The city education office buys teaching aids for its primary schools by tender.
It needs a small two-wheeled robot kit: pupils plan a route on a computer, and the robot then drives it across the classroom floor.

1. We take 200 kits a year. This is a cheap product.
2. Pupils build the kit with small hand tools, without soldering or liquid glue. Leads soldered beforehand may come in the box.
3. The circuit, wiring and drives stay visible in the finished robot.
4. It is at most 180 mm long, 150 mm wide and 85 mm high, and weighs at most 350 g with its battery, so that a child can hold it up to a screen.
5. It reads the route from two flashing squares on the screen, 38 mm apart between centres, with its front held against the glass. No data cable and no radio.
6. The pupil starts reading or driving from outside, without nudging the robot off its heading. One power switch cuts everything.
7. It drives at 0.35 m/s or more on a hard, level floor, and turns round within a 250 mm circle.
8. It runs for 1.2 hours on one 9 V block battery (6LR61, up to 48.5 x 26.5 x 17.5 mm), which the schools stock. A teacher changes it with a screwdriver and leaves the circuit plugged in.
9. The controller is a 28-pin DIP chip with pin rows 7.62 mm apart. It is programmed elsewhere, so it must go in and out without opening the robot.
10. It withstands a child's hand leaning on the top with 50 N, and a 30 N push on the power switch.
11. In normal driving, nothing that a child can reach gets hotter than 50 °C.
12. The maker is a small laser-cutting workshop. There is no money for moulds or dies, and one person packs the kits.

**Design reasoning**

**Two drives, because of the 250 mm circle**

A steered front wheel with one motor is the obvious alternative. With 86 mm between axle and third support and 30 degrees of lock, the turning radius is 86 / tan 30° = 149 mm, so the path alone is 298 mm across. Two separately driven wheels turn the robot about the middle of their axle. The farthest point is then a tail corner, 97 mm behind the axle and 35 mm off centre, which sweeps a 207 mm circle. A ball caster carries the tail.

**A box that a pupil can see into and take apart**

Folded metal hides the works. A printed box is cloudy and takes hours of machine time for each kit. Clear sheet suits the workshop and needs no tooling. Acrylic may crack in a fall from a desk, and its sharp pieces could cut a child, so the sheet is PETG, which is much tougher and adds about 8 g. Seven flat plates form the box: base, top, two sides, grille, rear plate and switch retainer.

The sheet is 3.175 mm thick. The plates cover about 30,700 mm², so they weigh 30,700 x 3.175 x 0.00127 = 124 g. In 6 mm sheet they would weigh 234 g, which takes a robot of about 273 g past 350 g.

Glue would close the box for good, so the plates locate by 12.7 mm tabs in 13.1 x 3.6 mm slots. The 0.4 mm of play covers the thickness tolerance of extruded sheet and the cutting error. Two aluminium standoffs on the centreline clamp base and top onto the side plates. They are 25.2 mm long between walls 25.4 mm high, so the screws pull the plates onto the walls before they seat. A stock 25 mm spacer would double that bending.

The drives hang in the side plates, so with the top off the base could drop away from the walls. One M3 screw and a nut in a T-slot hold each side plate to the base.

**Wheel, motor and speed**

A continuous-rotation servo has its gears and driver inside and needs three wires. A plain gearmotor would add a driver to the pupils' circuit. Standard servos reach about 27 mm inward from their flange, and two would leave under 10 mm between them in a 63.5 mm box. The 9 g micro size reaches 16 mm and leaves 31.5 mm, enough for the regulator and fuse.

At 5 V the servo turns at about 130 x 5/6 = 108 rpm. A 73.4 mm tread then gives 0.42 m/s; 0.35 m/s needs at least 62 mm.

Rolling takes little: 2.7 N of weight x 0.05 x 0.037 m = 0.005 N m for both wheels, against about 0.04 N m lasting from each servo at 5 V. Stall at 5 V is about 0.125 N m, or 3.4 N at each tread. Hard plastic grips with perhaps 0.6 N in all, so on a free floor the wheels slip before the motors stall.

**A child's hand on a 4.8 mm shaft**

The wheel has no outer bearing. The worst place for 50 N is the deck's edge above the axle, 35 mm off centre, with the treads touching the floor 47 mm off centre. One wheel then takes 50 x 82 / 94.5 = 43.5 N, or about 44 N with its share of the weight.

If the wheel ran on its outer rim, 24 mm outside the servo's bushing, the bored acetal spline (section modulus 8 mm³) would see 44 x 24.2 / 8 = 133 MPa and break. So the tread is 0.4 mm larger in diameter at the back. It touches 4.7 mm outside the bushing, and the stress is 26 MPa; acetal yields at about 65 MPa.

The same load pries the servo's flange off the wall with 44 x 15.5 / 6 = 114 N, or 57 N for each M2 screw. At 0.04 N m a screw holds about 100 N, and washers keep the pressure on the PETG under 10 MPa. The case has 0.5 mm of room on each side, so it cannot wedge the plate open.

In the top plate, a 50 mm strip between the standoffs bends at about 50 x 57 / 4 / 84 = 8.5 MPa; PETG yields at about 50 MPa.

The wheels are printed in PETG. A mould for 400 a year is ruled out. A bought two-armed horn sits in a recess in the wheel's back and carries the torque; the axle screw only holds the wheel on.

**Reading the screen**

Two photoresistors sit on the grille 38 mm apart. The grille stands 6.35 mm behind the front edge, so the plates' edges meet the glass and the sensors stay 4 mm clear of it.

A push button would nudge so light a robot off its heading. A reed switch on the grille, worked by a magnet, needs no force.

**Circuit, heat and the chip**

A mini breadboard behind the grille lets pupils build without solder. The top has a 32 x 50 mm opening over it, through which the chip is pulled with an extractor.

A linear regulator would lose 4 V x 0.27 A = 1.1 W in driving. At some 65 K/W it would run 70 K above room temperature, beside the child's fingers. A sleeved switching regulator, stuck to the base between the servos, loses about 0.15 W.

The chip has its own supply through a diode and a 470 µF capacitor. From 4.7 down to 2.7 V, at 7 mA, that carries it for 0.00047 x 2 / 0.007 = 0.13 s when the servos pull the supply down.

**Battery bay and switch**

The battery lies crosswise near the tail, between the rear standoff and the retainer. Its centre is 54 mm behind the axle, so it also keeps the caster on the floor. A soft foam pad under the top presses it down with 320 mm² x 10 kPa = 3.2 N, seven times its weight. The pad is 17 mm behind the last standoff, so stiff foam would lift the plates off the walls there.

The switch needs no screws: its flange is trapped in a 0.8 mm gap between rear plate and retainer. A 30 N push bends the retainer beside its tabs at about 7 MPa.

**Wires**

The 9 V side comes soldered, with a 1.6 A fuse, and never reaches the breadboard. Regulator and servo leads end in eight crimped pins. The sensors' wires arch over the board so that their ends can be lifted and plugged in. No wire crosses a moving joint.

**Building and changing the battery**

1. Bolt the caster to the base and fit the front standoff.
2. Fill the breadboard, all but the chip, and stick it down.
3. Bolt the servos into the side plates, close these on the grille and rear plate, and lower the frame into the base.
4. Fit the T-slot screws, retainer, regulator, fuse and switch, then plug in the leads.
5. Add the battery, the top with the rear standoff, the wheels and last the chip.

For a new battery, undo the front top screw and the rear base screw. The top lifts off with the rear standoff, and the battery slides forward, helped by a finger through a 16 mm hole in the base, and lifts out.

**Check against the brief**

- Volume and price: suited to 200 a year without moulds or dies; not costed: price and one person's hours for soldering and packing have to be worked out before the tender.
- Pupil assembly: met; the grille comes with its sensors fitted, since the sleeves on their leads are shrunk with heat; the nuts need a small spanner.
- Visible works: met.
- Size: met, 162 x 133.5 x 73.4 mm of 180 x 150 x 85 mm.
- Mass: met, about 273 g estimated, and about 308 g with solid-printed wheels, of 350 g.
- Screen: 38 mm spacing met; reading in room light, which the clear plates let in, to be tested.
- Start from outside: not met until a small magnet is added to the kit. Pupils could swallow a loose one, and two can injure the gut, so before release it must be locked into a printed handle too large for the small-parts cylinder of EN 71-1; whether it still works the reed switch from there is to be tested. Resting on the grille's upper tab, the handle is 9.5 mm from the middle of the reed switch, so the magnet's strength and the handle's shape have to be worked out together. The model has neither. Single power switch: met.
- Speed: met by calculation, 0.42 m/s against 0.35. Turning circle: met, 207 mm of 250.
- Running time: to be tested. Steady driving takes 5 V x 0.27 A + 0.15 W = 1.5 W. With 2.4 W allowed, to cover starts and turns, 1.2 hours takes 2.9 Wh of a nominal 0.55 Ah x 9 V = 5 Wh, and alkaline blocks give less at this draw. Their discharge curve down to the regulator's 5.5 V has to be checked first.
- Battery change: met; the bay has 54 x 27.8 x 19 mm for a block of up to 48.5 x 26.5 x 17.5 mm. Chip access: met, through the 32 x 50 mm opening.
- 50 N on top: spline, servo screws and top plate hold by calculation; the screws' grip once the plastics creep, the servo's flange, the wall round its opening, the bending of the PETG plates and the bought caster are to be tested.
- 30 N on the switch: the retainer holds, at 7 of about 50 MPa; the bought switch is to be tested.
- 50 °C: to be tested, above all on the servo cases, where nearly all of the 1.35 W ends as heat.

Some weak spots stay open. The wheels reach 3 mm lower than the caster, so the robot stands 2 degrees nose-up, and a hand on the nose tips it forward until a skid is added under the base's front. Without encoders it drives by timing, so distances vary with the floor and the servos; the buyer has to be asked what error is allowed. Only a fresh battery gives both servos their stall torque together, so the firmware ramps starts and reversals to 0.3 A a servo. The servo pins are not keyed and can be plugged in wrongly, so their holes must be marked in the leads' colours. PETG is less stiff than acrylic, so the 50 N load, the fit of the slots and a fall from a desk have to be tested with it.

design.py (build123d, millimetres) builds the pieces and their assembly, and ends with product, the parts list, where each made piece names the folder of its shop programs. Its other words: bodies: what moves as one, the first standing still; joins: how the copies of a body hold; joints: a tree, each at 0 in the pose drawn; holds_by: the pair that keeps a setting, or hand, or load; flexible: thin and springy; stops: copies that meet at the end of a range; rolls: how it runs on the floor; cables: drawn only; order: each copy with the way it comes from, and how far; show: about six seconds of the product at work; slack: loose by nature, but captive; along: threaded on before the wire is fixed; yearly: how many are made in a year; spec: the ratings, loads, sizes and flows of such a product; drives: what moves each axis. Part 1 of 2:

FILE: design.py
"""A two-wheeled teaching robot in a tabbed box of laser-cut PETG sheet.

Chassis sizes run from the front edge (x), the centreline (y, to the robot's right) and the upper face of the base (z).
"""
from math import asin, atan2, cos, degrees, hypot, radians, sin, tan

from build123d import *


INCH = 25.4
ON_Z = (Align.CENTER, Align.CENTER, Align.MIN)
UNDER_Z = (Align.CENTER, Align.CENTER, Align.MAX)
FROM_X = (Align.MIN, Align.CENTER)
FROM_Y = (Align.CENTER, Align.MIN)

# Box
SHEET = INCH / 8
PLAY = 0.4  # of a tab in its slot: takes sheet up to 3.3 thick and 0.2 of cutting error
WALL_HEIGHT = INCH
BOX_WIDTH = 2.5 * INCH  # over the side plates
INNER_WIDTH = BOX_WIDTH - 2 * SHEET
DECK_WIDTH = 70
BASE_LENGTH = 162
TOP_LENGTH = 5.5 * INCH
SIDE_LENGTH = 5.75 * INCH
TAB_WIDTH = INCH / 2
TAB_LENGTH = 2 * SHEET  # every tab stands one sheet proud
TAB_LEAD_IN = 0.3  # on the corners of each tab
SIDE_TABS_X = (12.7, 129.2)
END_MARGIN = INCH / 4
GRILLE_X = END_MARGIN
REAR_X = SIDE_LENGTH - END_MARGIN - SHEET
FLANGE_GAP = 0.8  # takes the flange of the switch
RETAINER_X = REAR_X - FLANGE_GAP - SHEET
ACCESS_X, ACCESS_LENGTH, ACCESS_WIDTH, ACCESS_RADIUS = 13, 32, 50, 3  # the chip lifts out through it

# Standoffs and fasteners (ISO 7045 screws: thread, head, head height; ISO 4032 and 10511 nuts: thread, across flats, height, collar)
FRONT_STANDOFF_X = 2 * INCH
REAR_STANDOFF_X = 4 * INCH
STANDOFFS_X = (FRONT_STANDOFF_X, REAR_STANDOFF_X)
STANDOFF_D = INCH / 4
DRAW_DOWN = 0.2  # the screws spring base and top this far onto the side plates before they seat, at 0.1 N m
STANDOFF_LENGTH = WALL_HEIGHT - DRAW_DOWN
STANDOFF_CHAMFER = 0.3
THREAD_DEPTH, TAP_DRILL, TAP_DRILL_DEPTH, DRILL_POINT = 8, 2.5, 10, 118
M3, M3_PITCH, M3_CLEARANCE, M3_LENGTH = 3, 0.5, 3.4, 10
M2, M2_PITCH, M2_CLEARANCE = 2, 0.4, 2.4
SERVO_SCREW_LENGTH, AXLE_SCREW_LENGTH = 10, 8
M3_SCREW, M3_NUT = (M3, 5.6, 2.4), (M3, 5.5, 2.4)
M2_SCREW, M2_LOCK_NUT = (M2, 4, 1.6), (M2, 4, 1.6, 0.6)
WASHER_BORE, WASHER_D, WASHER_THICKNESS = 2.2, 5, 0.3  # ISO 7089 M2, under the servo nuts
# A screw and a nut in a T-slot, at 0.05 N m, keep each side plate upright on the base while the top is off
WALL_SCREW_X, WALL_NUT_Z, T_SLOT_DEPTH = 40, 3.5, 7.6
WALL_SCREWS = [(WALL_SCREW_X, side * (BOX_WIDTH - SHEET) / 2) for side in (-1, 1)]

# Servo, 9 g micro class, from the underside of its flange
AXLE_X, AXLE_Z = 64.8, 9.7
SERVO_LENGTH, SERVO_WIDTH, SERVO_BELOW, SERVO_ABOVE = 22.6, 12, 16, 6.6
SERVO_MIDDLE = (SERVO_LENGTH - SERVO_WIDTH) / 2  # behind the output
SERVO_FLANGE_LENGTH, SERVO_FLANGE, SERVO_BOLT_SPAN, SERVO_HOLE = 32.4, 2.5, 28, 2.2
SERVO_BOSS_TOP, SERVO_IDLER_BOSS_D, SERVO_LID, SERVO_SEAM = 10.8, 5.6, 4, 0.2
SERVO_CORNER, CASE_SCREW_D, CASE_SCREW_INSET = 0.6, 2, 1.7
SERVO_LEAD_Z, SERVO_LEAD_PITCH = 2 - SERVO_BELOW, 1.2
SERVO_ROOM = 1  # the opening is this much longer and wider than the case
SPLINE_D, SPLINE_ROOT_D, SPLINE_TEETH = 4.8, 4.4, 21
SPLINE_TOP, SPLINE_THREAD, SPLINE_LEAD_IN = 14.2, 5, 0.3
OUTPUT_GEAR_D, OUTPUT_GEAR_Z, OUTPUT_GEAR_WIDTH, OUTPUT_PLAY = 9.6, 6, 3, 0.05
HORN_SPAN, HORN_HUB_D, HORN_TIP_D, HORN_ARM, HORN_EDGE = 32, 7, 4, 1.8, 0.5
HORN_BOSS_D, HORN_SOCKET, HORN_WEB = 6.8, 2.9, 2
HORN_HOLE, HORN_HOLES = 1, (6, 8, 10, 12, 14)

WHEEL_D, WHEEL_WIDTH, WHEEL_WALL, WHEEL_HOLE = 73, 20, 3, 2.2
TREAD_D = WHEEL_D + 0.4  # the tread widens toward the back, so that the wheel runs on its inner edge, next to the servo's bushing
WHEEL_BACK_CHAMFER = 0.5
LAYER = 0.3  # of the print
HORN_RECESS, HORN_PLAY = 1.2, 0.2  # the horn drives the wheel by this recess
WHEEL_BACK = SPLINE_TOP + HORN_WEB - HORN_RECESS

# Ball caster, from the underside of the base
CASTER_HEIGHT, BALL_D, BALL_PLAY = 20.8, 14, 0.05
CASTER_D, CASTER_BARREL, CASTER_MOUTH_D, CASTER_MOUTH = 22.8, 11.2, 16.2, 15.4
EAR_SPAN, EAR_WIDTH, EAR_THICKNESS, CASTER_BOLT_SPAN = 48, 8.5, 1.2, 38
CASTER_X = BASE_LENGTH - CASTER_D / 2  # flush with the end of the ledge
BALL_Z = -SHEET - CASTER_HEIGHT + BALL_D / 2

# Slide switch, from the front of its flange
SWITCH_Y, SWITCH_NOTCH_DEPTH = -16.5, INCH / 4
SWITCH_LENGTH, SWITCH_HEIGHT, SWITCH_DEPTH = 12, 6, 6.2
SWITCH_FLANGE_LENGTH, SWITCH_FLANGE, SWITCH_HOLE_SPAN, SWITCH_HOLE = 19.6, 0.6, 15.6, 2.2
KNOB, KNOB_LENGTH = 3.6, 7
SWITCH_TRAVEL, KNOB_NOTCH = 3, 8.6
SLIDER_LENGTH, SLIDER_DEPTH, SLIDER_PLAY = 7, 2, 0.05
LUG_LENGTH, LUG_THICKNESS, LUG_DROP = 4, 0.6, 2
LUG_PITCH, LUG_WIDTH = 3.8, 1.6
SWITCH_X = REAR_X - (FLANGE_GAP + SWITCH_FLANGE) / 2
SWITCH_Z = WALL_HEIGHT - SWITCH_NOTCH_DEPTH + SWITCH_HEIGHT / 2

# Battery, IEC 6LR61, from its terminal face, and its snap
BATTERY_WIDTH, BATTERY_HEIGHT, BATTERY_LENGTH, BATTERY_RADIUS = 26.4, 16, 45, 1.5
BATTERY_RIM, BATTERY_DISH = 1.8, 0.3
STUD_SPAN, STUD_HEIGHT, PLUS_STUD_D, MINUS_STUD_D = 12.7, 3, 5.7, 8.4
SNAP_LENGTH, SNAP_WIDTH, SNAP_RADIUS, SNAP_NOTCH, SNAP_LEAD_PITCH = 23.6, 11.8, 5.7, 2.6, 2.7
SNAP_THICKNESS, SNAP_GRIP, SNAP_RING = 2.5, 2, 0.8
BATTERY_X = RETAINER_X - PLAY - BATTERY_WIDTH / 2
BATTERY_Y = PLAY + SNAP_THICKNESS + STUD_HEIGHT - INNER_WIDTH / 2  # the snap lies just clear of the left side plate
PAD_LENGTH, PAD_WIDTH, PAD_FREE, PAD_RADIUS = 20, 16, 13, 1  # foam under the top plate holds the battery down, off the switch
PAD_FITTED = WALL_HEIGHT - BATTERY_HEIGHT  # squeezed by 28%, and by 39% on the thickest 6LR61
PAD_KPA = 10  # soft open-cell foam presses evenly over that range, and too lightly to lift base and top off the walls
BATTERY_SLIDE, BATTERY_SHIFT = 14, 4  # forward from under the switch and away from its wires, before it lifts out
FINGER_HOLE_X, FINGER_HOLE_D = 116, 16  # a finger slides and lifts the battery from below

# Step-down regulator and fuse, stuck to the base between the servos
REGULATOR_X, REGULATOR_Y = 69.5, 7.5  # its leads pass the front standoff
REGULATOR_LENGTH, REGULATOR_WIDTH, REGULATOR_HEIGHT, REGULATOR_EDGE, REGULATOR_LEAD_PITCH = 25, 13, 7, 1.5, 2
FUSE_X, FUSE_Y, FUSE_LENGTH, FUSE_WIDTH, FUSE_HEIGHT = 60, -7, 8, 8.5, 4  # TE5 case, lying flat
FUSE_EDGE, FUSE_LEAD_PITCH, FUSE_JOINT = 0.6, INCH / 5, 4  # each lead has a soldered joint in a sleeve

# Sensors on the grille
SENSOR_Y, SENSOR_Z = 19, WALL_HEIGHT / 2
SENSOR_D, SENSOR_FLATS, SENSOR_THICKNESS, SENSOR_LEAD_SPAN = 5.1, 4.3, 2.1, 3.4
REED_Z, REED_SIDE, REED_LENGTH, REED_EDGE, REED_LEAD_SPAN = WALL_HEIGHT - SHEET, 2.8, 14, 0.4, 20  # its glass is moulded into a square case
SENSOR_HOLE = 1.3  # passes one lead with its wire soldered on
SLEEVE_D, SLEEVE_LENGTH = 1.8, 3  # heat-shrink over each soldered joint
SENSOR_LEAD = SHEET + SLEEVE_LENGTH
SENSOR_LEADS = [(side * SENSOR_Y + lead * SENSOR_LEAD_SPAN / 2, SENSOR_Z) for side in (-1, 1) for lead in (-1, 1)]
REED_LEADS = [(side * REED_LEAD_SPAN / 2, REED_Z) for side in (-1, 1)]

# Mini breadboard, 170 points on the 0.1 inch grid: rows a to e in front, f to j behind, columns 1 to 17 from the left
GRID = INCH / 10
BOARD_X, BOARD_LENGTH, BOARD_WIDTH, BOARD_HEIGHT, BOARD_SLOPE = 27.8, 35, 46, 9, 6
COLUMNS, STRIP_HOLES = 17, 5
ROWS = dict(zip("abcdefghij", (-5.5, -4.5, -3.5, -2.5, -1.5, 1.5, 2.5, 3.5, 4.5, 5.5)))
STRIPS = [(ROWS[row] * GRID, (column - (COLUMNS - 1) / 2) * GRID) for row in "ch" for column in range(COLUMNS)]
BOARD_HOLE, BOARD_SKIN, CHANNEL_WIDTH, CHANNEL_DEPTH = 1.2, 1.2, 2.4, 2
STRIP_LENGTH, STRIP_HEIGHT, STRIP_FINGER, STRIP_METAL, STRIP_PINCH = 12.2, 6, 4.5, 0.3, 0.1

# Parts on the breadboard, from its upper face
LEAD_D, LEAD_DEPTH = 0.5, 5
STRIP_WIDTH = LEAD_D + 2 * STRIP_METAL
CHIP_PINS, CHIP_ROWS, CHIP_PIN_METAL = 28, 3 * GRID, 0.25  # DIP-28
CHIP_LENGTH, CHIP_WIDTH, CHIP_THICKNESS, CHIP_LIFT = 34.7, 7, 3.3, 0.5
RESISTOR_D, RESISTOR_LENGTH, DIODE_D, DIODE_LENGTH = 2.3, 6.3, 2.7, 5.2
CERAMIC_WIDTH, CERAMIC_HEIGHT, CERAMIC_THICKNESS, PART_LIFT = 3.8, 2.8, 1.8, 1
RESERVOIR, CRYSTAL = (6.3, 11, 1.5), (3.1, 8, PART_LIFT)  # diameter, height and lift
LED_D, LED_HEIGHT, LED_FLANGE_D, LED_FLANGE, LED_LIFT = 3, 5.2, 3.8, 1, 3
PIN_SLEEVE_D, PIN_SLEEVE = 2, 5  # of the solid pin on each stranded lead
PLUGS = {  # the holes that take each part's outer leads; over 3.5 mm stay free at both ends of the chip, for an extractor
    "Microcontroller-1": ("f1", "f14"),
    "Ground link-1": ("a7", "a17"),
    "Supply link-1": ("c9", "c16"),
    "Bridge link-1": ("e16", "f16"),
    "Bridge link-2": ("e17", "f17"),
    "Reset resistor-1": ("h1", "h7"),
    "Clock resistor-1": ("c2", "c7"),
    "Data resistor-1": ("b3", "b7"),
    "Decoupling capacitor-1": ("g7", "g8"),
    "XTAL1 capacitor-1": ("h8", "h9"),
    "XTAL2 capacitor-1": ("i8", "i10"),
    "Crystal-1": ("j9", "j10"),
    "Diode-1": ("g15", "g16"),
    "Reservoir capacitor-1": ("d16", "d17"),
    "LED-1": ("j7", "j6"),
}
PINS = {  # the holes that take the pins of the stranded leads
    "regulator": ("h17", "h15"),  # black, red
    "left servo": ("i17", "i15", "j4"),  # brown, red, orange
    "right servo": ("j17", "j15", "j13"),
}
PIN_HOLES = [name for holes in PINS.values() for name in holes]

# Wires, 26 AWG, and the heights at which they cross the breadboard
WIRE_D, WIRE_BEND = 1.1, 3.6
LEVELS = (18.2, 20, 21.5, 23, 24.5)
RUNS = (3.7, 5, 6.3)  # straight ahead before a wire turns, for up to three wires side by side
CROSSING_LANES_X = (55, 56.5)  # the left servo's supply wires cross behind the front standoff
BATTERY_LANE_X, WALL_LANES_Y = 89, (-27.5, -26)  # the battery's and the switch's wires keep out of the battery's way
RED_LOOP_X, RED_LOOP_Y, BLACK_LOOP_X, BLACK_LOOP_Y = 74, 16, 79, (-13, -1)  # the snap's leads loop out to here, so that the battery comes out of the box on them
CLOCK_LOOP_Y = -24.5

# The wheels reach lower than the caster, so on a floor the chassis stands a little nose-up
CASTER_ARM = (CASTER_X - AXLE_X, BALL_Z - AXLE_Z)
PITCH = degrees(atan2(CASTER_ARM[1], CASTER_ARM[0]) + asin((TREAD_D - BALL_D) / 2 / hypot(*CASTER_ARM)))
CHASSIS = Pos(AXLE_X, 0, TREAD_D / 2) * Rot(0, PITCH, 0) * Pos(-AXLE_X, 0, -AXLE_Z)


def deck_outline(length):
    """What base and top share: slots for the side plates and the retainer, holes for the standoff screws."""
    with BuildSketch() as deck:
        Rectangle(length, DECK_WIDTH, align=FROM_X)
        with Locations([(x, side * (BOX_WIDTH - SHEET) / 2) for x in SIDE_TABS_X for side in (-1, 1)]):
            Rectangle(TAB_WIDTH + PLAY, SHEET + PLAY, mode=Mode.SUBTRACT)
        with Locations((RETAINER_X + SHEET / 2, 0)):
            Rectangle(SHEET + PLAY, TAB_WIDTH + PLAY, mode=Mode.SUBTRACT)
        with Locations([(x, 0) for x in STANDOFFS_X]):
            Circle(M3_CLEARANCE / 2, mode=Mode.SUBTRACT)
    return deck.sketch


def tab_outline(width, height):
    """A strip whose ends stand out of a plate as tabs."""
    with BuildSketch() as tab:
        Rectangle(width, height)
        chamfer(tab.vertices(), TAB_LEAD_IN)
    return tab.sketch


def end_outline():
    """What grille and rear plate share: a wall with a tab at each end."""
    with BuildSketch() as wall:
        Rectangle(INNER_WIDTH - PLAY, WALL_HEIGHT, align=FROM_Y)
        with Locations((0, WALL_HEIGHT / 2)):
            add(tab_outline(INNER_WIDTH + 2 * TAB_LENGTH, TAB_WIDTH))
    return wall.sketch


def make_base_plate():
    with BuildPart() as plate:
        extrude(deck_outline(BASE_LENGTH), SHEET)
        with Locations([(CASTER_X, side * CASTER_BOLT_SPAN / 2, SHEET) for side in (-1, 1)]):
            Hole(M3_CLEARANCE / 2)
        with Locations([(x, y, SHEET) for x, y in WALL_SCREWS]):
            Hole(M3_CLEARANCE / 2)
        with Locations((FINGER_HOLE_X, 0, SHEET)):
            Hole(FINGER_HOLE_D / 2)
    return plate.part


def make_top_plate():
    with BuildPart() as plate:
        extrude(deck_outline(TOP_LENGTH), SHEET)
        with BuildSketch():
            with Locations((GRILLE_X + SHEET / 2, 0)):
                Rectangle(SHEET + PLAY, TAB_WIDTH + PLAY)
            with Locations((ACCESS_X, 0)):
                RectangleRounded(ACCESS_LENGTH, ACCESS_WIDTH, ACCESS_RADIUS, align=FROM_X)
        extrude(amount=SHEET, mode=Mode.SUBTRACT)
    return plate.part


def make_side_plate():
    _, nut_flats, nut_height = M3_NUT
    with BuildPart() as plate:
        with BuildSketch():
            Rectangle(SIDE_LENGTH, WALL_HEIGHT, align=Align.MIN)
            with Locations([(x, WALL_HEIGHT / 2) for x in SIDE_TABS_X]):
                add(tab_outline(TAB_WIDTH, WALL_HEIGHT + 2 * TAB_LENGTH))
            with Locations([(x + SHEET / 2, WALL_HEIGHT / 2) for x in (GRILLE_X, REAR_X)]):
                Rectangle(SHEET + PLAY, TAB_WIDTH + PLAY, mode=Mode.SUBTRACT)
            # The bolt holes open into the servo's seat, so that no thin web is left to crack
            with Locations((AXLE_X + SERVO_MIDDLE, AXLE_Z)):
                RectangleRounded(SERVO_LENGTH + SERVO_ROOM, SERVO_WIDTH + SERVO_ROOM, SERVO_ROOM, mode=Mode.SUBTRACT)
                SlotCenterToCenter(SERVO_BOLT_SPAN, M2_CLEARANCE, mode=Mode.SUBTRACT)
            with Locations((WALL_SCREW_X, 0)):
                Rectangle(M3_CLEARANCE, T_SLOT_DEPTH, align=FROM_Y, mode=Mode.SUBTRACT)
            with Locations((WALL_SCREW_X, WALL_NUT_Z)):
                Rectangle(nut_flats + PLAY, nut_height + PLAY, align=FROM_Y, mode=Mode.SUBTRACT)
        extrude(amount=SHEET)
    return plate.part


def make_front_grille():
    with BuildPart() as plate:
        with BuildSketch():
            add(end_outline())
            with Locations((0, WALL_HEIGHT)):
                add(tab_outline(TAB_WIDTH, 2 * TAB_LENGTH))
        extrude(amount=SHEET)
        with Locations([(y, z, SHEET) for y, z in SENSOR_LEADS + REED_LEADS]):
            Hole(SENSOR_HOLE / 2)
    return plate.part


def make_rear_plate():
    with BuildPart() as plate:
        with BuildSketch():
            add(end_outline())
            with Locations((SWITCH_Y, WALL_HEIGHT - SWITCH_NOTCH_DEPTH)):
                Rectangle(KNOB_NOTCH, SWITCH_NOTCH_DEPTH, align=FROM_Y, mode=Mode.SUBTRACT)
        extrude(amount=SHEET)
    return plate.part


def make_switch_retainer():
    with BuildPart() as plate:
        with BuildSketch():
            Rectangle(INNER_WIDTH - PLAY, WALL_HEIGHT, align=FROM_Y)
            with Locations((0, WALL_HEIGHT / 2)):
                add(tab_outline(TAB_WIDTH, WALL_HEIGHT + 2 * TAB_LENGTH))
            with Locations((SWITCH_Y, WALL_HEIGHT - SWITCH_NOTCH_DEPTH)):
                Rectangle(SWITCH_LENGTH + PLAY, SWITCH_NOTCH_DEPTH, align=FROM_Y, mode=Mode.SUBTRACT)
        extrude(amount=SHEET)
    return plate.part


def make_standoff():
    with BuildPart() as post:
        Cylinder(STANDOFF_D / 2, STANDOFF_LENGTH, align=ON_Z)
        chamfer(post.edges().filter_by(GeomType.CIRCLE), STANDOFF_CHAMFER)
        point = TAP_DRILL / 2 / tan(radians(DRILL_POINT / 2))
        with BuildSketch(Plane.XZ):
            Polygon((0, 0), (M3 / 2 + STANDOFF_CHAMFER, 0), (M3 / 2, STANDOFF_CHAMFER), (M3 / 2, THREAD_DEPTH), (TAP_DRILL / 2, THREAD_DEPTH),
                    (TAP_DRILL / 2, TAP_DRILL_DEPTH), (0, TAP_DRILL_DEPTH + point), align=None)
        tapped = revolve(axis=Axis.Z, mode=Mode.PRIVATE)
        add(tapped, mode=Mode.SUBTRACT)
        mirror(tapped, Plane.XY.offset(STANDOFF_LENGTH / 2), mode=Mode.SUBTRACT)
    return post.part


def horn_outline(play=0.0):
    """Two tapered arms on a round hub."""
    hub, tip, reach = HORN_HUB_D / 2 + play, HORN_TIP_D / 2 + play, (HORN_SPAN - HORN_TIP_D) / 2
    lean = asin((hub - tip) / reach)
    root, end = (hub * sin(lean), hub * cos(lean)), (reach + tip * sin(lean), tip * cos(lean))
    with BuildSketch() as horn:
        with BuildLine():
            ThreePointArc((-root[0], root[1]), (0, hub), root)
            for side in (-1, 1):
                Line((side * root[0], root[1]), (side * end[0], end[1]))
                TangentArc((side * end[0], end[1]), (side * (reach + tip), 0), tangent=(side * cos(lean), -sin(lean)))
            mirror(about=Plane.XZ)
        make_face()
    return horn.sketch


def make_wheel():
    rim, crown = WHEEL_D / 2, TREAD_D / 2
    with BuildPart() as lid:
        with BuildSketch(Plane.XZ):
            Polygon((0, 0), (crown - WHEEL_BACK_CHAMFER, 0), (crown, WHEEL_BACK_CHAMFER), (rim, WHEEL_WIDTH),
                    (rim - WHEEL_WALL, WHEEL_WIDTH), (rim - WHEEL_WALL, WHEEL_WALL), (0, WHEEL_WALL), align=None)
        revolve(axis=Axis.Z)
        extrude(horn_outline(HORN_PLAY), HORN_RECESS, dir=(0, 0, 1), mode=Mode.SUBTRACT)
        # A slot and a square, one layer each, let the roof of the recess bridge round the hole
        with BuildSketch(Plane.XY.offset(HORN_RECESS)):
            Circle(HORN_HUB_D / 2 + HORN_PLAY)
            Rectangle(WHEEL_HOLE, HORN_SPAN, mode=Mode.INTERSECT)
        extrude(amount=LAYER, mode=Mode.SUBTRACT)
        with Locations((0, 0, HORN_RECESS + LAYER)):
            Box(WHEEL_HOLE, WHEEL_HOLE, LAYER, align=ON_Z, mode=Mode.SUBTRACT)
        with Locations((0, 0, WHEEL_WALL)):
            Hole(WHEEL_HOLE / 2)
    return lid.part


def spline_outline():
    """The 21-tooth spline of a micro servo."""
    with BuildSketch() as spline:
        step = 180 / SPLINE_TEETH
        Polygon(*[Vector((SPLINE_ROOT_D if k % 2 else SPLINE_D) / 2, 0).rotate(Axis.Z, k * step) for k in range(2 * SPLINE_TEETH)], align=None)
    return spline.sketch


def make_servo_case():
    # Motor, gears and driver board lie inside it and are not drawn
    with BuildPart() as case:
        with BuildSketch(Plane.XY.offset(-SERVO_BELOW)):
            with Locations((SERVO_MIDDLE, 0)):
                RectangleRounded(SERVO_LENGTH, SERVO_WIDTH, SERVO_CORNER)
        extrude(amount=SERVO_BELOW + SERVO_ABOVE)
        # Seams between bottom lid, body and gear cover
        with BuildSketch(Plane.XY.offset(SERVO_LID - SERVO_BELOW), Plane.XY.offset(SERVO_ABOVE - SERVO_LID / 2)):
            with Locations((SERVO_MIDDLE, 0)):
                Rectangle(SERVO_LENGTH, SERVO_WIDTH)
                RectangleRounded(SERVO_LENGTH - 2 * SERVO_SEAM, SERVO_WIDTH - 2 * SERVO_SEAM, SERVO_CORNER - SERVO_SEAM, mode=Mode.SUBTRACT)
        extrude(amount=SERVO_SEAM, mode=Mode.SUBTRACT)
        # Sunk heads of the four case screws
        with BuildSketch(Plane.XY.offset(-SERVO_BELOW)):
            with Locations((SERVO_MIDDLE, 0)), GridLocations(SERVO_LENGTH - 2 * CASE_SCREW_INSET, SERVO_WIDTH - 2 * CASE_SCREW_INSET, 2, 2):
                Circle(CASE_SCREW_D / 2 + SERVO_SEAM)
                Circle(CASE_SCREW_D / 2, mode=Mode.SUBTRACT)
                Rectangle(CASE_SCREW_D * 0.6, SERVO_SEAM)
                Rectangle(SERVO_SEAM, CASE_SCREW_D * 0.6)
        extrude(amount=CASE_SCREW_D / 4, mode=Mode.SUBTRACT)
        with BuildSketch():
            with Locations((SERVO_MIDDLE, 0)):
                Rectangle(SERVO_FLANGE_LENGTH, SERVO_WIDTH)
                with GridLocations(SERVO_BOLT_SPAN, 0, 2, 1):
                    Circle(SERVO_HOLE / 2, mode=Mode.SUBTRACT)
                with GridLocations(SERVO_FLANGE_LENGTH, 0, 2, 1):
                    Rectangle(SERVO_FLANGE_LENGTH - SERVO_BOLT_SPAN, SERVO_HOLE / 2, mode=Mode.SUBTRACT)
        extrude(amount=SERVO_FLANGE)
        with BuildSketch(Plane.XY.offset(SERVO_ABOVE)):
            Circle(SERVO_WIDTH / 2 - SERVO_SEAM)
            with Locations((SERVO_WIDTH / 2, 0)):
                Circle(SERVO_IDLER_BOSS_D / 2)
        extrude(amount=SERVO_BOSS_TOP - SERVO_ABOVE)
        # Bushing and room of the output gear
        with Locations((0, 0, OUTPUT_GEAR_Z - OUTPUT_PLAY)):
            Cylinder(OUTPUT_GEAR_D / 2 + SERVO_SEAM, OUTPUT_GEAR_WIDTH + 2 * OUTPUT_PLAY, align=ON_Z, mode=Mode.SUBTRACT)
            Cylinder(SPLINE_D / 2 + OUTPUT_PLAY, SERVO_BOSS_TOP, align=ON_Z, mode=Mode.SUBTRACT)
        # Mouth of the three-wire lead
        with Locations((-SERVO_WIDTH / 2, 0, SERVO_LEAD_Z)):
            Box(WIRE_D, 3 * SERVO_LEAD_PITCH, SERVO_LEAD_PITCH, mode=Mode.SUBTRACT)
    return case.part


def make_servo_output():
    with BuildPart() as output:
        with Locations((0, 0, OUTPUT_GEAR_Z)):
            Cylinder(OUTPUT_GEAR_D / 2, OUTPUT_GEAR_WIDTH, align=ON_Z)
            Cylinder(SPLINE_D / 2, SERVO_BOSS_TOP - OUTPUT_GEAR_Z, align=ON_Z)
        with BuildSketch(Plane.XY.offset(SERVO_BOSS_TOP)):
            add(spline_outline())
        extrude(amount=SPLINE_TOP - SERVO_BOSS_TOP)
        with Locations((0, 0, SPLINE_TOP)):
            Cylinder(M2 / 2, SPLINE_THREAD, align=UNDER_Z, mode=Mode.SUBTRACT)
    return output.part


def make_horn():
    """Its origin lies on the end of the spline."""
    with BuildPart() as horn:
        with BuildSketch(Plane.XY.offset(HORN_WEB - HORN_ARM)):
            add(horn_outline())
        extrude(amount=HORN_ARM, dir=(0, 0, 1))
        fillet(horn.edges().group_by(Axis.Z)[-1], HORN_EDGE)
        with Locations((0, 0, HORN_WEB - HORN_ARM)):
            Cylinder(HORN_BOSS_D / 2, HORN_SOCKET + HORN_WEB - HORN_ARM, align=UNDER_Z)
        extrude(spline_outline(), HORN_SOCKET, dir=(0, 0, -1), mode=Mode.SUBTRACT)
        with Locations((0, 0, -HORN_SOCKET)):
            Cone(SPLINE_D / 2 + SPLINE_LEAD_IN, SPLINE_ROOT_D / 2 - SPLINE_LEAD_IN, 2 * SPLINE_LEAD_IN + (SPLINE_D - SPLINE_ROOT_D) / 2, align=ON_Z, mode=Mode.SUBTRACT)
        with Locations((0, 0, HORN_WEB)):
            Hole(WHEEL_HOLE / 2)
        with Locations([(side * x, 0, HORN_WEB) for side in (-1, 1) for x in HORN_HOLES]):
            Hole(HORN_HOLE / 2)
    return horn.part


def make_caster_housing():
    # A hollow steel pressing, drawn solid
    with BuildPart() as housing:
        with BuildSketch(Plane.XZ):
            Polygon((0, 0), (0, -CASTER_MOUTH), (CASTER_MOUTH_D / 2, -CASTER_MOUTH), (CASTER_D / 2, -CASTER_BARREL), (CASTER_D / 2, 0), align=None)
        revolve(axis=Axis.Z)
        Box(EAR_WIDTH, EAR_SPAN, EAR_THICKNESS, align=UNDER_Z)
        with GridLocations(0, CASTER_BOLT_SPAN, 1, 2):
            Hole(M3_CLEARANCE / 2)
        with Locations((0, 0, BALL_D / 2 - CASTER_HEIGHT)):
            Sphere(BALL_D / 2 + BALL_PLAY, mode=Mode.SUBTRACT)
    return housing.part


def make_caster_ball():
    with BuildPart() as ball:
        Sphere(BALL_D / 2)
    return ball.part


def make_screw(thread, head_d, head_height, length):
    """Domed head with a cross recess."""
    with BuildPart() as screw:
        with BuildSketch(Plane.XZ):
            with BuildLine():
                tip = thread / 8
                Polyline((0, head_height), (0, -length), (thread / 2 - tip, -length), (thread / 2, tip - length), (thread / 2, 0), (head_d / 2, 0), (head_d / 2, head_height / 4))
                TangentArc((0, head_height), (head_d / 2, head_height / 4), tangent=(1, 0))
            make_face()
        revolve(axis=Axis.Z)
        with BuildSketch(Plane.XZ, Plane.YZ):
            with Locations((0, head_height)):
                Trapezoid(thread, 0.6 * head_height, 60, rotation=180, align=FROM_Y)
        extrude(amount=thread / 10, both=True, mode=Mode.SUBTRACT)
    return screw.part


def make_nut(thread, flats, height, collar=0):
    """With a collar it is a nylon-insert nut."""
    with BuildPart() as nut:
        with BuildSketch():
            RegularPolygon(flats / 2, 6, major_radius=False)
        extrude(amount=height)
        if collar:
            with Locations((0, 0, height)):
                Cone(0.47 * flats, 0.4 * flats, collar, align=ON_Z)
        Hole(thread / 2)
    return nut.part


def make_washer():
    with BuildPart() as washer:
        Cylinder(WASHER_D / 2, WASHER_THICKNESS, align=ON_Z)
        Hole(WASHER_BORE / 2)
    return washer.part


def make_switch_case():
    with BuildPart() as case:
        with BuildSketch():
            Rectangle(SWITCH_FLANGE_LENGTH, SWITCH_HEIGHT)
            with GridLocations(SWITCH_HOLE_SPAN, 0, 2, 1):
                Circle(SWITCH_HOLE / 2, mode=Mode.SUBTRACT)
        extrude(amount=SWITCH_FLANGE)
        Box(SWITCH_LENGTH, SWITCH_HEIGHT, SWITCH_DEPTH, align=UNDER_Z)
        with Locations((0, -LUG_DROP, -SWITCH_DEPTH)), GridLocations(LUG_PITCH, 0, 3, 1):
            Box(LUG_WIDTH, LUG_THICKNESS, LUG_LENGTH, align=UNDER_Z)
        # The slider's track, and the window whose ends stop the knob
        Box(SLIDER_LENGTH + SWITCH_TRAVEL + 4 * SLIDER_PLAY, KNOB + 2 * SLIDER_PLAY, SLIDER_DEPTH + 2 * SLIDER_PLAY, align=UNDER_Z, mode=Mode.SUBTRACT)
        Box(KNOB + SWITCH_TRAVEL, KNOB + 2 * SLIDER_PLAY, SWITCH_FLANGE, align=ON_Z, mode=Mode.SUBTRACT)
    return case.part


def make_switch_knob():
    with BuildPart() as knob:
        with Locations((0, 0, -SLIDER_PLAY)):
            Box(SLIDER_LENGTH, KNOB, SLIDER_DEPTH, align=UNDER_Z)
            Box(KNOB, KNOB, SLIDER_PLAY + SWITCH_FLANGE + KNOB_LENGTH, align=ON_Z)
    return knob.part


def make_battery():
    with BuildPart() as battery:
        with BuildSketch():
            RectangleRounded(BATTERY_WIDTH, BATTERY_HEIGHT, BATTERY_RADIUS)
        extrude(amount=-BATTERY_LENGTH)
        Box(BATTERY_WIDTH - 2 * BATTERY_RIM, BATTERY_HEIGHT - 2 * BATTERY_RIM, BATTERY_DISH, align=UNDER_Z, mode=Mode.SUBTRACT)
        for x, d in ((-STUD_SPAN / 2, PLUS_STUD_D), (STUD_SPAN / 2, MINUS_STUD_D)):
            with Locations((x, 0, -BATTERY_DISH)):
                Cylinder(d / 2, BATTERY_DISH + STUD_HEIGHT, align=ON_Z)
        with Locations((STUD_SPAN / 2, 0, STUD_HEIGHT)):
            Cylinder(PLUS_STUD_D / 2, SNAP_GRIP, align=UNDER_Z, mode=Mode.SUBTRACT)
    return battery.part


def make_battery_snap():
    """Its origin lies on the ends of the battery's studs."""
    with BuildPart() as snap:
        with BuildSketch() as cover:
            Rectangle(SNAP_LENGTH, SNAP_WIDTH)
            fillet(cover.vertices().group_by(Axis.X)[-1], SNAP_RADIUS)
            with Locations((-SNAP_LENGTH / 2, 0)), GridLocations(0, SNAP_WIDTH, 1, 2):
                Circle(SNAP_NOTCH, mode=Mode.SUBTRACT)
        extrude(amount=SNAP_THICKNESS)
        with BuildSketch():
            with Locations((-STUD_SPAN / 2, 0)):
                Circle(PLUS_STUD_D / 2 + SNAP_RING)
                Circle(PLUS_STUD_D / 2, mode=Mode.SUBTRACT)
            with Locations((STUD_SPAN / 2, 0)):
                Circle(PLUS_STUD_D / 2)
        extrude(amount=-SNAP_GRIP)
    return snap.part


def make_battery_pad():
    """As it is squeezed between battery and top plate."""
    with BuildPart() as pad:
        with BuildSketch():
            RectangleRounded(PAD_LENGTH, PAD_WIDTH, PAD_RADIUS)
        extrude(amount=PAD_FITTED)
    return pad.part


def make_photoresistor():
    with BuildPart() as sensor:
        with BuildSketch():
            Circle(SENSOR_D / 2)
            Rectangle(SENSOR_D, SENSOR_FLATS, mode=Mode.INTERSECT)
        extrude(amount=-SENSOR_THICKNESS)
        with GridLocations(SENSOR_LEAD_SPAN, 0, 2, 1):
            Cylinder(LEAD_D / 2, SENSOR_LEAD, align=ON_Z)
    return sensor.part


def bent_lead(span, height, depth):
    """A wire along x at that height, with both ends bent down to that depth."""
    with BuildPart() as lead:
        with BuildLine(Plane.XZ):
            FilletPolyline((-span / 2, -depth), (-span / 2, height), (span / 2, height), (span / 2, -depth), radius=LEAD_D)
        with BuildSketch(Plane.XY.offset(-depth)):
            with Locations((-span / 2, 0)):
                Circle(LEAD_D / 2)
        sweep()
    return lead.part


def make_reed_switch():
    with BuildPart() as reed:
        Box(REED_LENGTH, REED_SIDE, REED_SIDE, align=ON_Z)
        chamfer(reed.edges().group_by(Axis.Z)[-1], REED_EDGE)
        add(bent_lead(REED_LEAD_SPAN, REED_SIDE / 2, SENSOR_LEAD))
    return reed.part


def make_sleeve():
    # As shrunk; the solder and the wire's bare end fill it round the lead
    with BuildPart() as sleeve:
        Cylinder(SLEEVE_D / 2, SLEEVE_LENGTH, align=ON_Z)
        Hole(LEAD_D / 2)
    return sleeve.part


def make_breadboard():
    with BuildPart() as board:
        with BuildSketch():
            Rectangle(BOARD_LENGTH, BOARD_WIDTH)
        extrude(amount=BOARD_HEIGHT, taper=BOARD_SLOPE)
        with Locations((0, 0, BOARD_HEIGHT)):
            Box(CHANNEL_WIDTH, BOARD_WIDTH, CHANNEL_DEPTH, align=UNDER_Z, mode=Mode.SUBTRACT)
        with Locations((0, 0, BOARD_HEIGHT - BOARD_SKIN)), Locations(STRIPS):
            Box(STRIP_LENGTH, STRIP_WIDTH, STRIP_HEIGHT, align=UNDER_Z, mode=Mode.SUBTRACT)
            with GridLocations(GRID, 0, STRIP_HOLES, 1):
                Box(BOARD_HOLE, BOARD_HOLE, BOARD_SKIN, align=ON_Z, mode=Mode.SUBTRACT)
    return board.part


def make_contact_strip():
    """Five pairs of spring fingers, under five holes of the breadboard."""
    with BuildPart() as strip:
        Box(STRIP_LENGTH, STRIP_WIDTH, STRIP_HEIGHT, align=UNDER_Z)
        Box(STRIP_LENGTH, LEAD_D - STRIP_PINCH, STRIP_HEIGHT - STRIP_METAL, align=UNDER_Z, mode=Mode.SUBTRACT)
        with GridLocations(GRID, 0, STRIP_HOLES - 1, 1):
            Box(STRIP_METAL, STRIP_WIDTH, STRIP_FINGER, align=UNDER_Z, mode=Mode.SUBTRACT)
    return strip.part


def make_microcontroller():
    """Pin 1 lies at -x, -y, beside the notch."""
    with BuildPart() as chip:
        with Locations((0, 0, CHIP_LIFT)):
            Box(CHIP_LENGTH, CHIP_WIDTH, CHIP_THICKNESS, align=ON_Z)
        chamfer(chip.edges().group_by(Axis.Z)[-1], CHIP_LIFT)
        with Locations((-CHIP_LENGTH / 2, 0, CHIP_LIFT + CHIP_THICKNESS)):
            Cylinder(GRID / 2, CHIP_THICKNESS / 4, align=UNDER_Z, mode=Mode.SUBTRACT)
        shoulder = CHIP_LIFT + CHIP_THICKNESS / 2
        with Locations((0, 0, shoulder)):
            with GridLocations(GRID, CHIP_ROWS, CHIP_PINS // 2, 2):
                Box(LEAD_D, CHIP_PIN_METAL, shoulder + LEAD_DEPTH, align=UNDER_Z)
            with GridLocations(GRID, 0, CHIP_PINS // 2, 1):
                Box(GRID / 2, CHIP_ROWS + CHIP_PIN_METAL, CHIP_PIN_METAL, align=ON_Z)
    return chip.part


def make_regulator():
    """The input leads leave at +x, the output leads at -x."""
    # Its board, coil and capacitors lie inside the sleeve and are not drawn
    with BuildPart() as regulator:
        Box(REGULATOR_LENGTH, REGULATOR_WIDTH, REGULATOR_HEIGHT, align=ON_Z)
        fillet(regulator.edges(), REGULATOR_EDGE)
    return regulator.part


def make_fuse():
    """Both leads leave at +x."""
    with BuildPart() as fuse:
        Box(FUSE_LENGTH, FUSE_WIDTH, FUSE_HEIGHT, align=ON_Z)
        fillet(fuse.edges().filter_by(Axis.X), FUSE_EDGE)
        with BuildSketch(Plane.YZ.offset(FUSE_LENGTH / 2)):
            with Locations((0, FUSE_HEIGHT / 2)), GridLocations(FUSE_LEAD_PITCH, 0, 2, 1):
                Circle(SLEEVE_D / 2)
        extrude(amount=FUSE_JOINT)
    return fuse.part


def make_resistor(span):
    with BuildPart() as resistor:
        with Locations((0, 0, RESISTOR_D / 2)):
            Cylinder(RESISTOR_D / 2, RESISTOR_LENGTH, rotation=(0, 90, 0))
        fillet(resistor.edges().filter_by(GeomType.CIRCLE), RESISTOR_D / 4)
        add(bent_lead(span, RESISTOR_D / 2, LEAD_DEPTH))
    return resistor.part


def make_diode():
    """It stands on its anode, at -x; the cathode's lead is bent back down."""
    with BuildPart() as diode:
        with Locations((-GRID / 2, 0, PART_LIFT)):
            Cylinder(DIODE_D / 2, DIODE_LENGTH, align=ON_Z)
        add(bent_lead(GRID, PART_LIFT + DIODE_LENGTH + GRID / 2, LEAD_DEPTH))
    return diode.part


def make_lead_pin():
    with BuildPart() as pin:
        Cylinder(PIN_SLEEVE_D / 2, PIN_SLEEVE, align=ON_Z)
        Cylinder(LEAD_D / 2, LEAD_DEPTH, align=UNDER_Z)
    return pin.part


def make_link(span):
    """A preformed jumper that lies flat on the breadboard."""
    with BuildPart() as link:
        with Locations((0, 0, WIRE_D / 2)):
            Cylinder(WIRE_D / 2, span - 3 * LEAD_D, rotation=(0, 90, 0))
        add(bent_lead(span, WIRE_D / 2, LEAD_DEPTH))
    return link.part


def make_ceramic_capacitor(span):
    with BuildPart() as capacitor:
        with Locations((0, 0, PART_LIFT)):
            Box(CERAMIC_WIDTH, CERAMIC_THICKNESS, CERAMIC_HEIGHT, align=ON_Z)
        fillet(capacitor.edges(), CERAMIC_THICKNESS / 3)
        add(bent_lead(span, PART_LIFT + CERAMIC_HEIGHT / 2, LEAD_DEPTH))
    return capacitor.part


def make_can(d, height, lift):
    """An upright can on two leads: the electrolytic capacitor, the crystal."""
    with BuildPart() as can:
        with Locations((0, 0, lift)):
            Cylinder(d / 2, height, align=ON_Z)
        fillet(can.edges().sort_by(Axis.Z)[-1], d / 10)
        with Locations((0, 0, -LEAD_DEPTH)), GridLocations(GRID, 0, 2, 1):
            Cylinder(LEAD_D / 2, LEAD_DEPTH + lift, align=ON_Z)
    return can.part


def make_led():
    with BuildPart() as led:
        with Locations((0, 0, LED_LIFT)):
            Cylinder(LED_FLANGE_D / 2, LED_FLANGE, align=ON_Z)
            Cylinder(LED_D / 2, LED_HEIGHT - LED_D / 2, align=ON_Z)
        with Locations((0, 0, LED_LIFT + LED_HEIGHT - LED_D / 2)):
            Sphere(LED_D / 2, arc_size1=0, align=ON_Z)
        with Locations((0, 0, -LEAD_DEPTH)), GridLocations(GRID, 0, 2, 1):
            Cylinder(LEAD_D / 2, LEAD_DEPTH + LED_LIFT, align=ON_Z)
    return led.part


# Places on the chassis
ACROSS = Plane.YZ.location
SERVOS = [Pos(AXLE_X, side * BOX_WIDTH / 2, AXLE_Z) * Rot(-90 * side, 0, 0) for side in (-1, 1)]
SERVO_BOLTS = [servo * Pos(SERVO_MIDDLE + end * SERVO_BOLT_SPAN / 2, 0, 0) for servo in SERVOS for end in (-1, 1)]
CASTER_BOLTS = [Pos(CASTER_X, side * CASTER_BOLT_SPAN / 2, 0) for side in (-1, 1)]
GRILLE = Pos(GRILLE_X, 0, 0) * ACROSS
SWITCH = Pos(SWITCH_X, SWITCH_Y, SWITCH_Z) * ACROSS
BATTERY = Pos(BATTERY_X, BATTERY_Y, BATTERY_HEIGHT / 2) * Rot(90, 0, 0)
SNAP = BATTERY * Pos(0, 0, STUD_HEIGHT)
REGULATOR = Pos(REGULATOR_X, REGULATOR_Y, 0)
FUSE = Pos(FUSE_X, FUSE_Y, 0)


def hole(name, z=BOARD_HEIGHT):
    """A hole of the breadboard, such as "c7", or the point over it at height z."""
    return Vector(BOARD_X + ROWS[name[0]] * GRID, (int(name[1:]) - (COLUMNS + 1) / 2) * GRID, z)


def strip_under(name):
    """The contact strip that grips a lead in that hole."""
    return f"Contact strip-{int(name[1:]) + (COLUMNS if ROWS[name[0]] > 0 else 0)}"


def lead_span(part):
    first, last = map(hole, PLUGS[part])
    return (last - first).length


def plugged(part):
    """The place of a part on the breadboard."""
    first, last = map(hole, PLUGS[part])
    return CHASSIS * Plane((first + last) / 2, x_dir=last - first, z_dir=(0, 0, 1)).location


def spot(*point):
    """A point of the chassis as the robot stands."""
    return list((CHASSIS * Pos(*point)).position)


def way(*direction):
    """A direction of the chassis as the robot stands."""
    return list(Vector(*direction).normalized().rotate(Axis.Y, PITCH))


def wire(colour, *corners):
    """An insulated wire along straight runs, with a round bend at each corner."""
    corners = [Vector(corner) for corner in corners]
    runs = [(b - a).normalized() for a, b in zip(corners, corners[1:])]
    points = [(corners[0], runs[0])]
    for corner, before, after in zip(corners[1:], runs, runs[1:]):
        reach = WIRE_BEND * tan(radians(before.get_angle(after)) / 2)
        points += [(corner - before * reach, before), (corner + after * reach, after)]
    points.append((corners[-1], runs[-1]))
    return {"d": WIRE_D, "finish": f"{colour} plastic", "through": [["chassis", spot(point), way(run)] for point, run in points]}


def into(name, z):
    """The last two corners of a wire that comes down from height z: onto its pin, or, if it is solid wire, into the hole."""
    # A solid wire's bare end goes on between the strip's fingers
    return hole(name, z), hole(name, BOARD_HEIGHT + PIN_SLEEVE if name in PIN_HOLES else BOARD_HEIGHT - BOARD_SKIN)


def arch(colour, start, run, z, name, lean_y=None, via=()):
    """A wire that leaves along x, rises to height z (leaning over to lean_y), passes the points via, and comes down to a hole."""
    foot = start + Vector(run, 0, 0)
    return wire(colour, start, foot, (foot.X, foot.Y if lean_y is None else lean_y, z), *[(x, y, z) for x, y in via], *into(name, z))


def supply_wires():
    """From the snap by fuse and switch to the regulator, and from there to the breadboard."""
    low, _, middle, fourth, _ = LEVELS
    near, far, _ = RUNS
    outer, inner = WALL_LANES_Y
    plus, minus = ((SNAP * Pos(-SNAP_LENGTH / 2, side * SNAP_LEAD_PITCH / 2, SNAP_THICKNESS / 2)).position for side in (1, -1))
    fuse_out, fuse_in = ((FUSE * Pos(FUSE_LENGTH / 2 + FUSE_JOINT, side * FUSE_LEAD_PITCH / 2, FUSE_HEIGHT / 2)).position for side in (-1, 1))
    common, on = ((SWITCH * Pos(n * LUG_PITCH, -LUG_DROP, -SWITCH_DEPTH - LUG_LENGTH)).position for n in (0, 1))
    minus_in, plus_in, plus_out, minus_out = ((REGULATOR * Pos(end * REGULATOR_LENGTH / 2, side * REGULATOR_LEAD_PITCH / 2, REGULATOR_HEIGHT / 2)).position
                                              for end in (1, -1) for side in (-1, 1))
    lane, drop = BATTERY_LANE_X, plus_in.X + near
    return [
        wire("red", plus, (lane, plus.Y, plus.Z), (lane, RED_LOOP_Y, plus.Z), (lane, RED_LOOP_Y, low),
             (RED_LOOP_X, fuse_in.Y, low), (RED_LOOP_X, fuse_in.Y, fuse_in.Z), fuse_in),
        wire("red", fuse_out, (drop, fuse_out.Y, fuse_out.Z), (drop, fuse_out.Y, common.Z), (drop, outer, common.Z),
             (common.X - near, outer, common.Z), (common.X - near, common.Y, common.Z), common),
        wire("red", on, (on.X - far, on.Y, on.Z), (on.X - far, inner, on.Z), (drop, inner, fourth), (drop, plus_in.Y, fourth), (drop, plus_in.Y, plus_in.Z), plus_in),
        wire("black", minus, (lane, minus.Y, minus.Z), (lane, BLACK_LOOP_Y[0], minus.Z), *[(BLACK_LOOP_X, y, minus.Z) for y in BLACK_LOOP_Y],
             (lane, BLACK_LOOP_Y[1], minus.Z), (lane, minus_in.Y, minus_in.Z), minus_in),
        arch("black", minus_out, -near, fourth, PINS["regulator"][0]),
        arch("red", plus_out, -near, middle, PINS["regulator"][1]),
    ]


def servo_wires():
    """The servos' leads, shortened, from their mouths to their pins."""
    low, second, middle, _, _ = LEVELS
    left, right = ([(servo * Pos((WIRE_D - SERVO_WIDTH) / 2, n * SERVO_LEAD_PITCH, SERVO_LEAD_Z)).position for n in (-1, 0, 1)] for servo in SERVOS)
    ground, supply, signal = PINS["left servo"]
    return [
        arch("brown", left[0], -RUNS[2], middle, ground, via=[(CROSSING_LANES_X[0], y) for y in (-STANDOFF_D, hole(ground).Y)]),
        arch("red", left[1], -RUNS[1], second, supply, via=[(CROSSING_LANES_X[1], y) for y in (-STANDOFF_D, hole(supply).Y)]),
        arch("orange", left[2], -RUNS[0], low, signal, hole(signal).Y),
        *[arch(colour, start, -run, low, name, hole(name).Y) for colour, start, run, name in zip(("brown", "red", "orange"), right, RUNS, PINS["right servo"])],
    ]


def solid_wires():
    """Two jumpers to the chip, and the sensors' wires, which arch high so that their ends can be lifted and plugged in."""
    low, second, middle, fourth, high = LEVELS
    near, _, far = RUNS
    clock, clock_feed, data_feed, data, reed, reed_return = ((GRILLE * Pos(y, z, SENSOR_LEAD)).position for y, z in SENSOR_LEADS + REED_LEADS)
    return [
        wire("red", *into("h16", fourth)[::-1], *into("i7", fourth)),
        wire("black", *into("g17", second)[::-1], hole("g12", second), *into("j8", second)),
        arch("yellow", clock, near, fourth, "d2", CLOCK_LOOP_Y),
        arch("red", clock_feed, near, second, "b9"),
        arch("red", data_feed, near, second, "d9"),
        arch("yellow", data, near, high, "d3"),
        wire("green", reed, reed + Vector(near, 0, 0), *into("b13", reed.Z)),
        wire("black", reed_return, reed_return + Vector(far, 0, 0), *into("d7", reed_return.Z)),
    ]

if __name__ == "__main__":
    side_plate, standoff, wheel = make_side_plate(), make_standoff(), make_wheel()
    servo_case, servo_output, horn = make_servo_case(), make_servo_output(), make_horn()
    m3_screw, m3_nut = make_screw(*M3_SCREW, M3_LENGTH), make_nut(*M3_NUT)
    servo_screw, lock_nut = make_screw(*M2_SCREW, SERVO_SCREW_LENGTH), make_nut(*M2_LOCK_NUT)
    axle_screw, washer, lead_pin = make_screw(*M2_SCREW, AXLE_SCREW_LENGTH), make_washer(), make_lead_pin()
    photoresistor, sleeve, strip, bridge = make_photoresistor(), make_sleeve(), make_contact_strip(), make_link(CHIP_ROWS)
    assembly = Compound(children=[
        CHASSIS * Pos(0, 0, -SHEET) * make_base_plate(),  # Base plate-1
        CHASSIS * Pos(0, 0, WALL_HEIGHT) * make_top_plate(),  # Top plate-1
        *[CHASSIS * Pos(0, y, 0) * Rot(90, 0, 0) * side_plate for y in (-INNER_WIDTH / 2, BOX_WIDTH / 2)],  # Side plate
        CHASSIS * GRILLE * make_front_grille(),  # Front grille-1
        CHASSIS * Pos(REAR_X, 0, 0) * ACROSS * make_rear_plate(),  # Rear plate-1
        CHASSIS * Pos(RETAINER_X, 0, 0) * ACROSS * make_switch_retainer(),  # Switch retainer-1
        CHASSIS * Pos(FRONT_STANDOFF_X, 0, 0) * standoff,  # Standoff-1
        CHASSIS * Pos(REAR_STANDOFF_X, 0, DRAW_DOWN) * standoff,  # Standoff-2
        *[CHASSIS * Pos(x, 0, -SHEET) * Rot(180, 0, 0) * m3_screw for x in STANDOFFS_X],  # Base screw
        *[CHASSIS * Pos(x, 0, WALL_HEIGHT + SHEET) * m3_screw for x in STANDOFFS_X],  # Top screw
        *[CHASSIS * Pos(x, y, -SHEET) * Rot(180, 0, 0) * m3_screw for x, y in WALL_SCREWS],  # Wall screw
        *[CHASSIS * Pos(x, y, WALL_NUT_Z) * Rot(0, 0, 90) * m3_nut for x, y in WALL_SCREWS],  # Wall nut
        *[CHASSIS * servo * servo_case for servo in SERVOS],  # Servo case
        *[CHASSIS * servo * servo_output for servo in SERVOS],  # Servo output
        *[CHASSIS * bolt * Pos(0, 0, SERVO_FLANGE) * servo_screw for bolt in SERVO_BOLTS],  # Servo screw
        *[CHASSIS * bolt * Pos(0, 0, -SHEET) * Rot(180, 0, 0) * washer for bolt in SERVO_BOLTS],  # Servo washer
        *[CHASSIS * bolt * Pos(0, 0, -SHEET - WASHER_THICKNESS) * Rot(180, 0, 90) * lock_nut for bolt in SERVO_BOLTS],  # Servo nut
        *[CHASSIS * servo * Pos(0, 0, SPLINE_TOP) * horn for servo in SERVOS],  # Horn
        *[CHASSIS * servo * Pos(0, 0, WHEEL_BACK) * wheel for servo in SERVOS],  # Wheel
        *[CHASSIS * servo * Pos(0, 0, WHEEL_BACK + WHEEL_WALL) * axle_screw for servo in SERVOS],  # Axle screw
        CHASSIS * Pos(CASTER_X, 0, -SHEET) * make_caster_housing(),  # Caster housing-1
        CHASSIS * Pos(CASTER_X, 0, BALL_Z) * make_caster_ball(),  # Caster ball-1
        *[CHASSIS * bolt * m3_screw for bolt in CASTER_BOLTS],  # Caster screw
        *[CHASSIS * bolt * Pos(0, 0, -SHEET - EAR_THICKNESS) * Rot(180, 0, 0) * m3_nut for bolt in CASTER_BOLTS],  # Caster nut
        CHASSIS * SWITCH * make_switch_case(),  # Power switch-1
        CHASSIS * SWITCH * Pos(-SWITCH_TRAVEL / 2, 0, 0) * make_switch_knob(),  # Switch knob-1
        CHASSIS * BATTERY * make_battery(),  # Battery-1
        CHASSIS * SNAP * make_battery_snap(),  # Battery snap-1
        CHASSIS * Pos(BATTERY_X, 0, BATTERY_HEIGHT) * make_battery_pad(),  # Battery pad-1
        CHASSIS * FUSE * make_fuse(),  # Fuse-1
        CHASSIS * REGULATOR * make_regulator(),  # Regulator-1
        *[CHASSIS * GRILLE * Pos(side * SENSOR_Y, SENSOR_Z, 0) * photoresistor for side in (-1, 1)],  # Photoresistor
        CHASSIS * GRILLE * Pos(0, REED_Z, 0) * Rot(180, 0, 0) * make_reed_switch(),  # Reed switch-1
        *[CHASSIS * GRILLE * Pos(y, z, SHEET) * sleeve for y, z in SENSOR_LEADS + REED_LEADS],  # Sleeve
        CHASSIS * Pos(BOARD_X, 0, 0) * make_breadboard(),  # Breadboard-1
        *[CHASSIS * Pos(BOARD_X + x, y, BOARD_HEIGHT - BOARD_SKIN) * strip for x, y in STRIPS],  # Contact strip
        plugged("Microcontroller-1") * Pos(0, CHIP_ROWS / 2, 0) * make_microcontroller(),  # Microcontroller-1
        plugged("Diode-1") * make_diode(),  # Diode-1
        plugged("Reservoir capacitor-1") * make_can(*RESERVOIR),  # Reservoir capacitor-1
        plugged("Decoupling capacitor-1") * make_ceramic_capacitor(GRID),  # Decoupling capacitor-1
        plugged("Crystal-1") * make_can(*CRYSTAL),  # Crystal-1
        plugged("XTAL1 capacitor-1") * make_ceramic_capacitor(GRID),  # XTAL1 capacitor-1
        plugged("XTAL2 capacitor-1") * make_ceramic_capacitor(2 * GRID),  # XTAL2 capacitor-1
        plugged("Reset resistor-1") * make_resistor(lead_span("Reset resistor-1")),  # Reset resistor-1
        plugged("Clock resistor-1") * make_resistor(lead_span("Clock resistor-1")),  # Clock resistor-1
        plugged("Data resistor-1") * make_resistor(lead_span("Data resistor-1")),  # Data resistor-1
        plugged("LED-1") * make_led(),  # LED-1
        plugged("Ground link-1") * make_link(lead_span("Ground link-1")),  # Ground link-1
        plugged("Supply link-1") * make_link(lead_span("Supply link-1")),  # Supply link-1
        *[plugged(f"Bridge link-{n}") * bridge for n in (1, 2)],  # Bridge link
        *[CHASSIS * Pos(hole(name)) * lead_pin for name in PIN_HOLES],  # Lead pin
    ])

UP, DOWN, FORWARD, BACKWARD, LEFT, RIGHT = way(0, 0, 1), way(0, 0, -1), way(-1, 0, 0), way(1, 0, 0), [0, -1, 0], [0, 1, 0]
CLEAR_SHEET = {"material": "PETG", "finish": "clear #00b0e0 plastic"}  # acrylic would break into sharp pieces
SERVO = "9 g micro servo, continuous rotation, 4.8 to 6 V, 0.15 N m at stall, 130 rpm"
CASTER = "ball caster, 14 mm nylon ball"
POWER_SWITCH = "miniature slide switch, SPDT, with flange and solder lugs, 2 A 30 V"
REGULATOR_UNIT = "switching regulator for servos (UBEC), 5 V 3 A, 5.5 to 26 V in, proof against reversal and short circuit, sleeved, with leads and adhesive back"
BREADBOARD = "mini solderless breadboard, 170 points, adhesive back"
STRIP_COPIES = [f"Contact strip-{n + 1}" for n in range(len(STRIPS))]
SLEEVED = ["Photoresistor-1", "Photoresistor-1", "Photoresistor-2", "Photoresistor-2", "Reed switch-1", "Reed switch-1"]


def side_steps(n, outside, inside):
    """A servo bolted into its side plate, at 0.04 N m: the washers then press the PETG with under 10 MPa."""
    return [{"put": [f"Side plate-{n}"]},
            {"put": [f"Servo case-{n}", f"Servo output-{n}"], "from": outside, "travel": 25},
            {"put": [f"Servo screw-{2 * n - 1}", f"Servo screw-{2 * n}"], "from": outside, "travel": 20},
            {"put": [f"Servo washer-{2 * n - 1}", f"Servo washer-{2 * n}"], "from": inside, "travel": 20},
            {"put": [f"Servo nut-{2 * n - 1}", f"Servo nut-{2 * n}"], "from": inside, "travel": 20}]


def battery_path():
    """From its bay outward: forward, to the right, and up past the switch."""
    moves = [(-BATTERY_SLIDE, 0, 0), (0, BATTERY_SHIFT, 0), (0, 0, WALL_HEIGHT + 2 * TAB_LENGTH)]
    return [list(Vector(move).rotate(Axis.Y, PITCH)) for move in moves]


def wheel_steps(n, outside):
    return [{"put": [f"{piece}-{n}"], "from": outside, "travel": 30} for piece in ("Horn", "Wheel", "Axle screw")]


product = {
    "name": "Laser-cut two-wheeled hobby robot",
    "yearly": 200,
    "pieces": {
        "Base plate": {"folder": "base_plate", **CLEAR_SHEET},
        "Top plate": {"folder": "top_plate", **CLEAR_SHEET},
        "Side plate": {"folder": "side_plate", **CLEAR_SHEET},
        "Front grille": {"folder": "front_grille", **CLEAR_SHEET},
        "Rear plate": {"folder": "rear_plate", **CLEAR_SHEET},
        "Switch retainer": {"folder": "switch_retainer", **CLEAR_SHEET},
        "Standoff": {"folder": "standoff", "material": "aluminium 6061-T6", "finish": "aluminium"},
        "Wheel": {"folder": "wheel", "material": "PETG", "finish": "#4e7dff plastic"},
        "Base screw": {"bought": "ISO7045 M3x10"},
        "Top screw": {"bought": "ISO7045 M3x10"},
        "Wall screw": {"bought": "ISO7045 M3x10"},
        "Wall nut": {"bought": "ISO4032 M3"},
        "Caster screw": {"bought": "ISO7045 M3x10"},
        "Caster nut": {"bought": "ISO4032 M3"},
        "Servo screw": {"bought": "ISO7045 M2x10"},
        "Servo washer": {"bought": "ISO7089 M2"},
        "Servo nut": {"bought": "ISO10511 M2"},
        "Axle screw": {"bought": "ISO7045 M2x8"},  # the servo's own screw, which forms its thread in the plastic output and locks there
        "Servo case": {"bought": SERVO, "material": "ABS", "finish": "#1c2f9a plastic", "grams": 8.6},
        "Servo output": {"bought": SERVO, "material": "acetal (POM)", "finish": "white plastic", "grams": 0.4,
                         "threads": [{"male": False, "d": M2, "pitch": M2_PITCH, "from": [0, 0, SPLINE_TOP], "to": [0, 0, SPLINE_TOP - SPLINE_THREAD]}]},
        "Horn": {"bought": "two-armed horn, 21-tooth 4.8 mm spline", "material": "PA6", "finish": "white plastic", "grams": 0.4},
        "Caster housing": {"bought": CASTER, "material": "steel DC01", "finish": "#e4e4e4 paint", "grams": 14},
        "Caster ball": {"bought": CASTER, "material": "PA6", "finish": "#e4e4e4 plastic", "grams": 1.6},
        "Power switch": {"bought": POWER_SWITCH, "material": "steel DC01", "finish": "zinc steel", "grams": 1.5},
        "Switch knob": {"bought": POWER_SWITCH, "material": "acetal (POM)", "finish": "black plastic", "grams": 0.2},
        "Battery": {"bought": "9 V alkaline battery 6LR61, 0.55 Ah", "finish": "#d8d890 paint", "grams": 46},
        "Battery snap": {"bought": "9 V snap connector with two leads", "material": "PP", "finish": "#f0ecc0 plastic", "grams": 1.5},
        "Battery pad": {"bought": f"self-adhesive open-cell polyurethane foam pad {PAD_LENGTH} x {PAD_WIDTH}, {PAD_FREE} thick when free, {PAD_KPA} kPa at 40% squeeze", "material": "foam", "finish": "white foam", "grams": 0.2},
        "Photoresistor": {"bought": "photoresistor GL5528, 5 mm", "finish": "#8a4a30 plastic", "grams": 0.2},
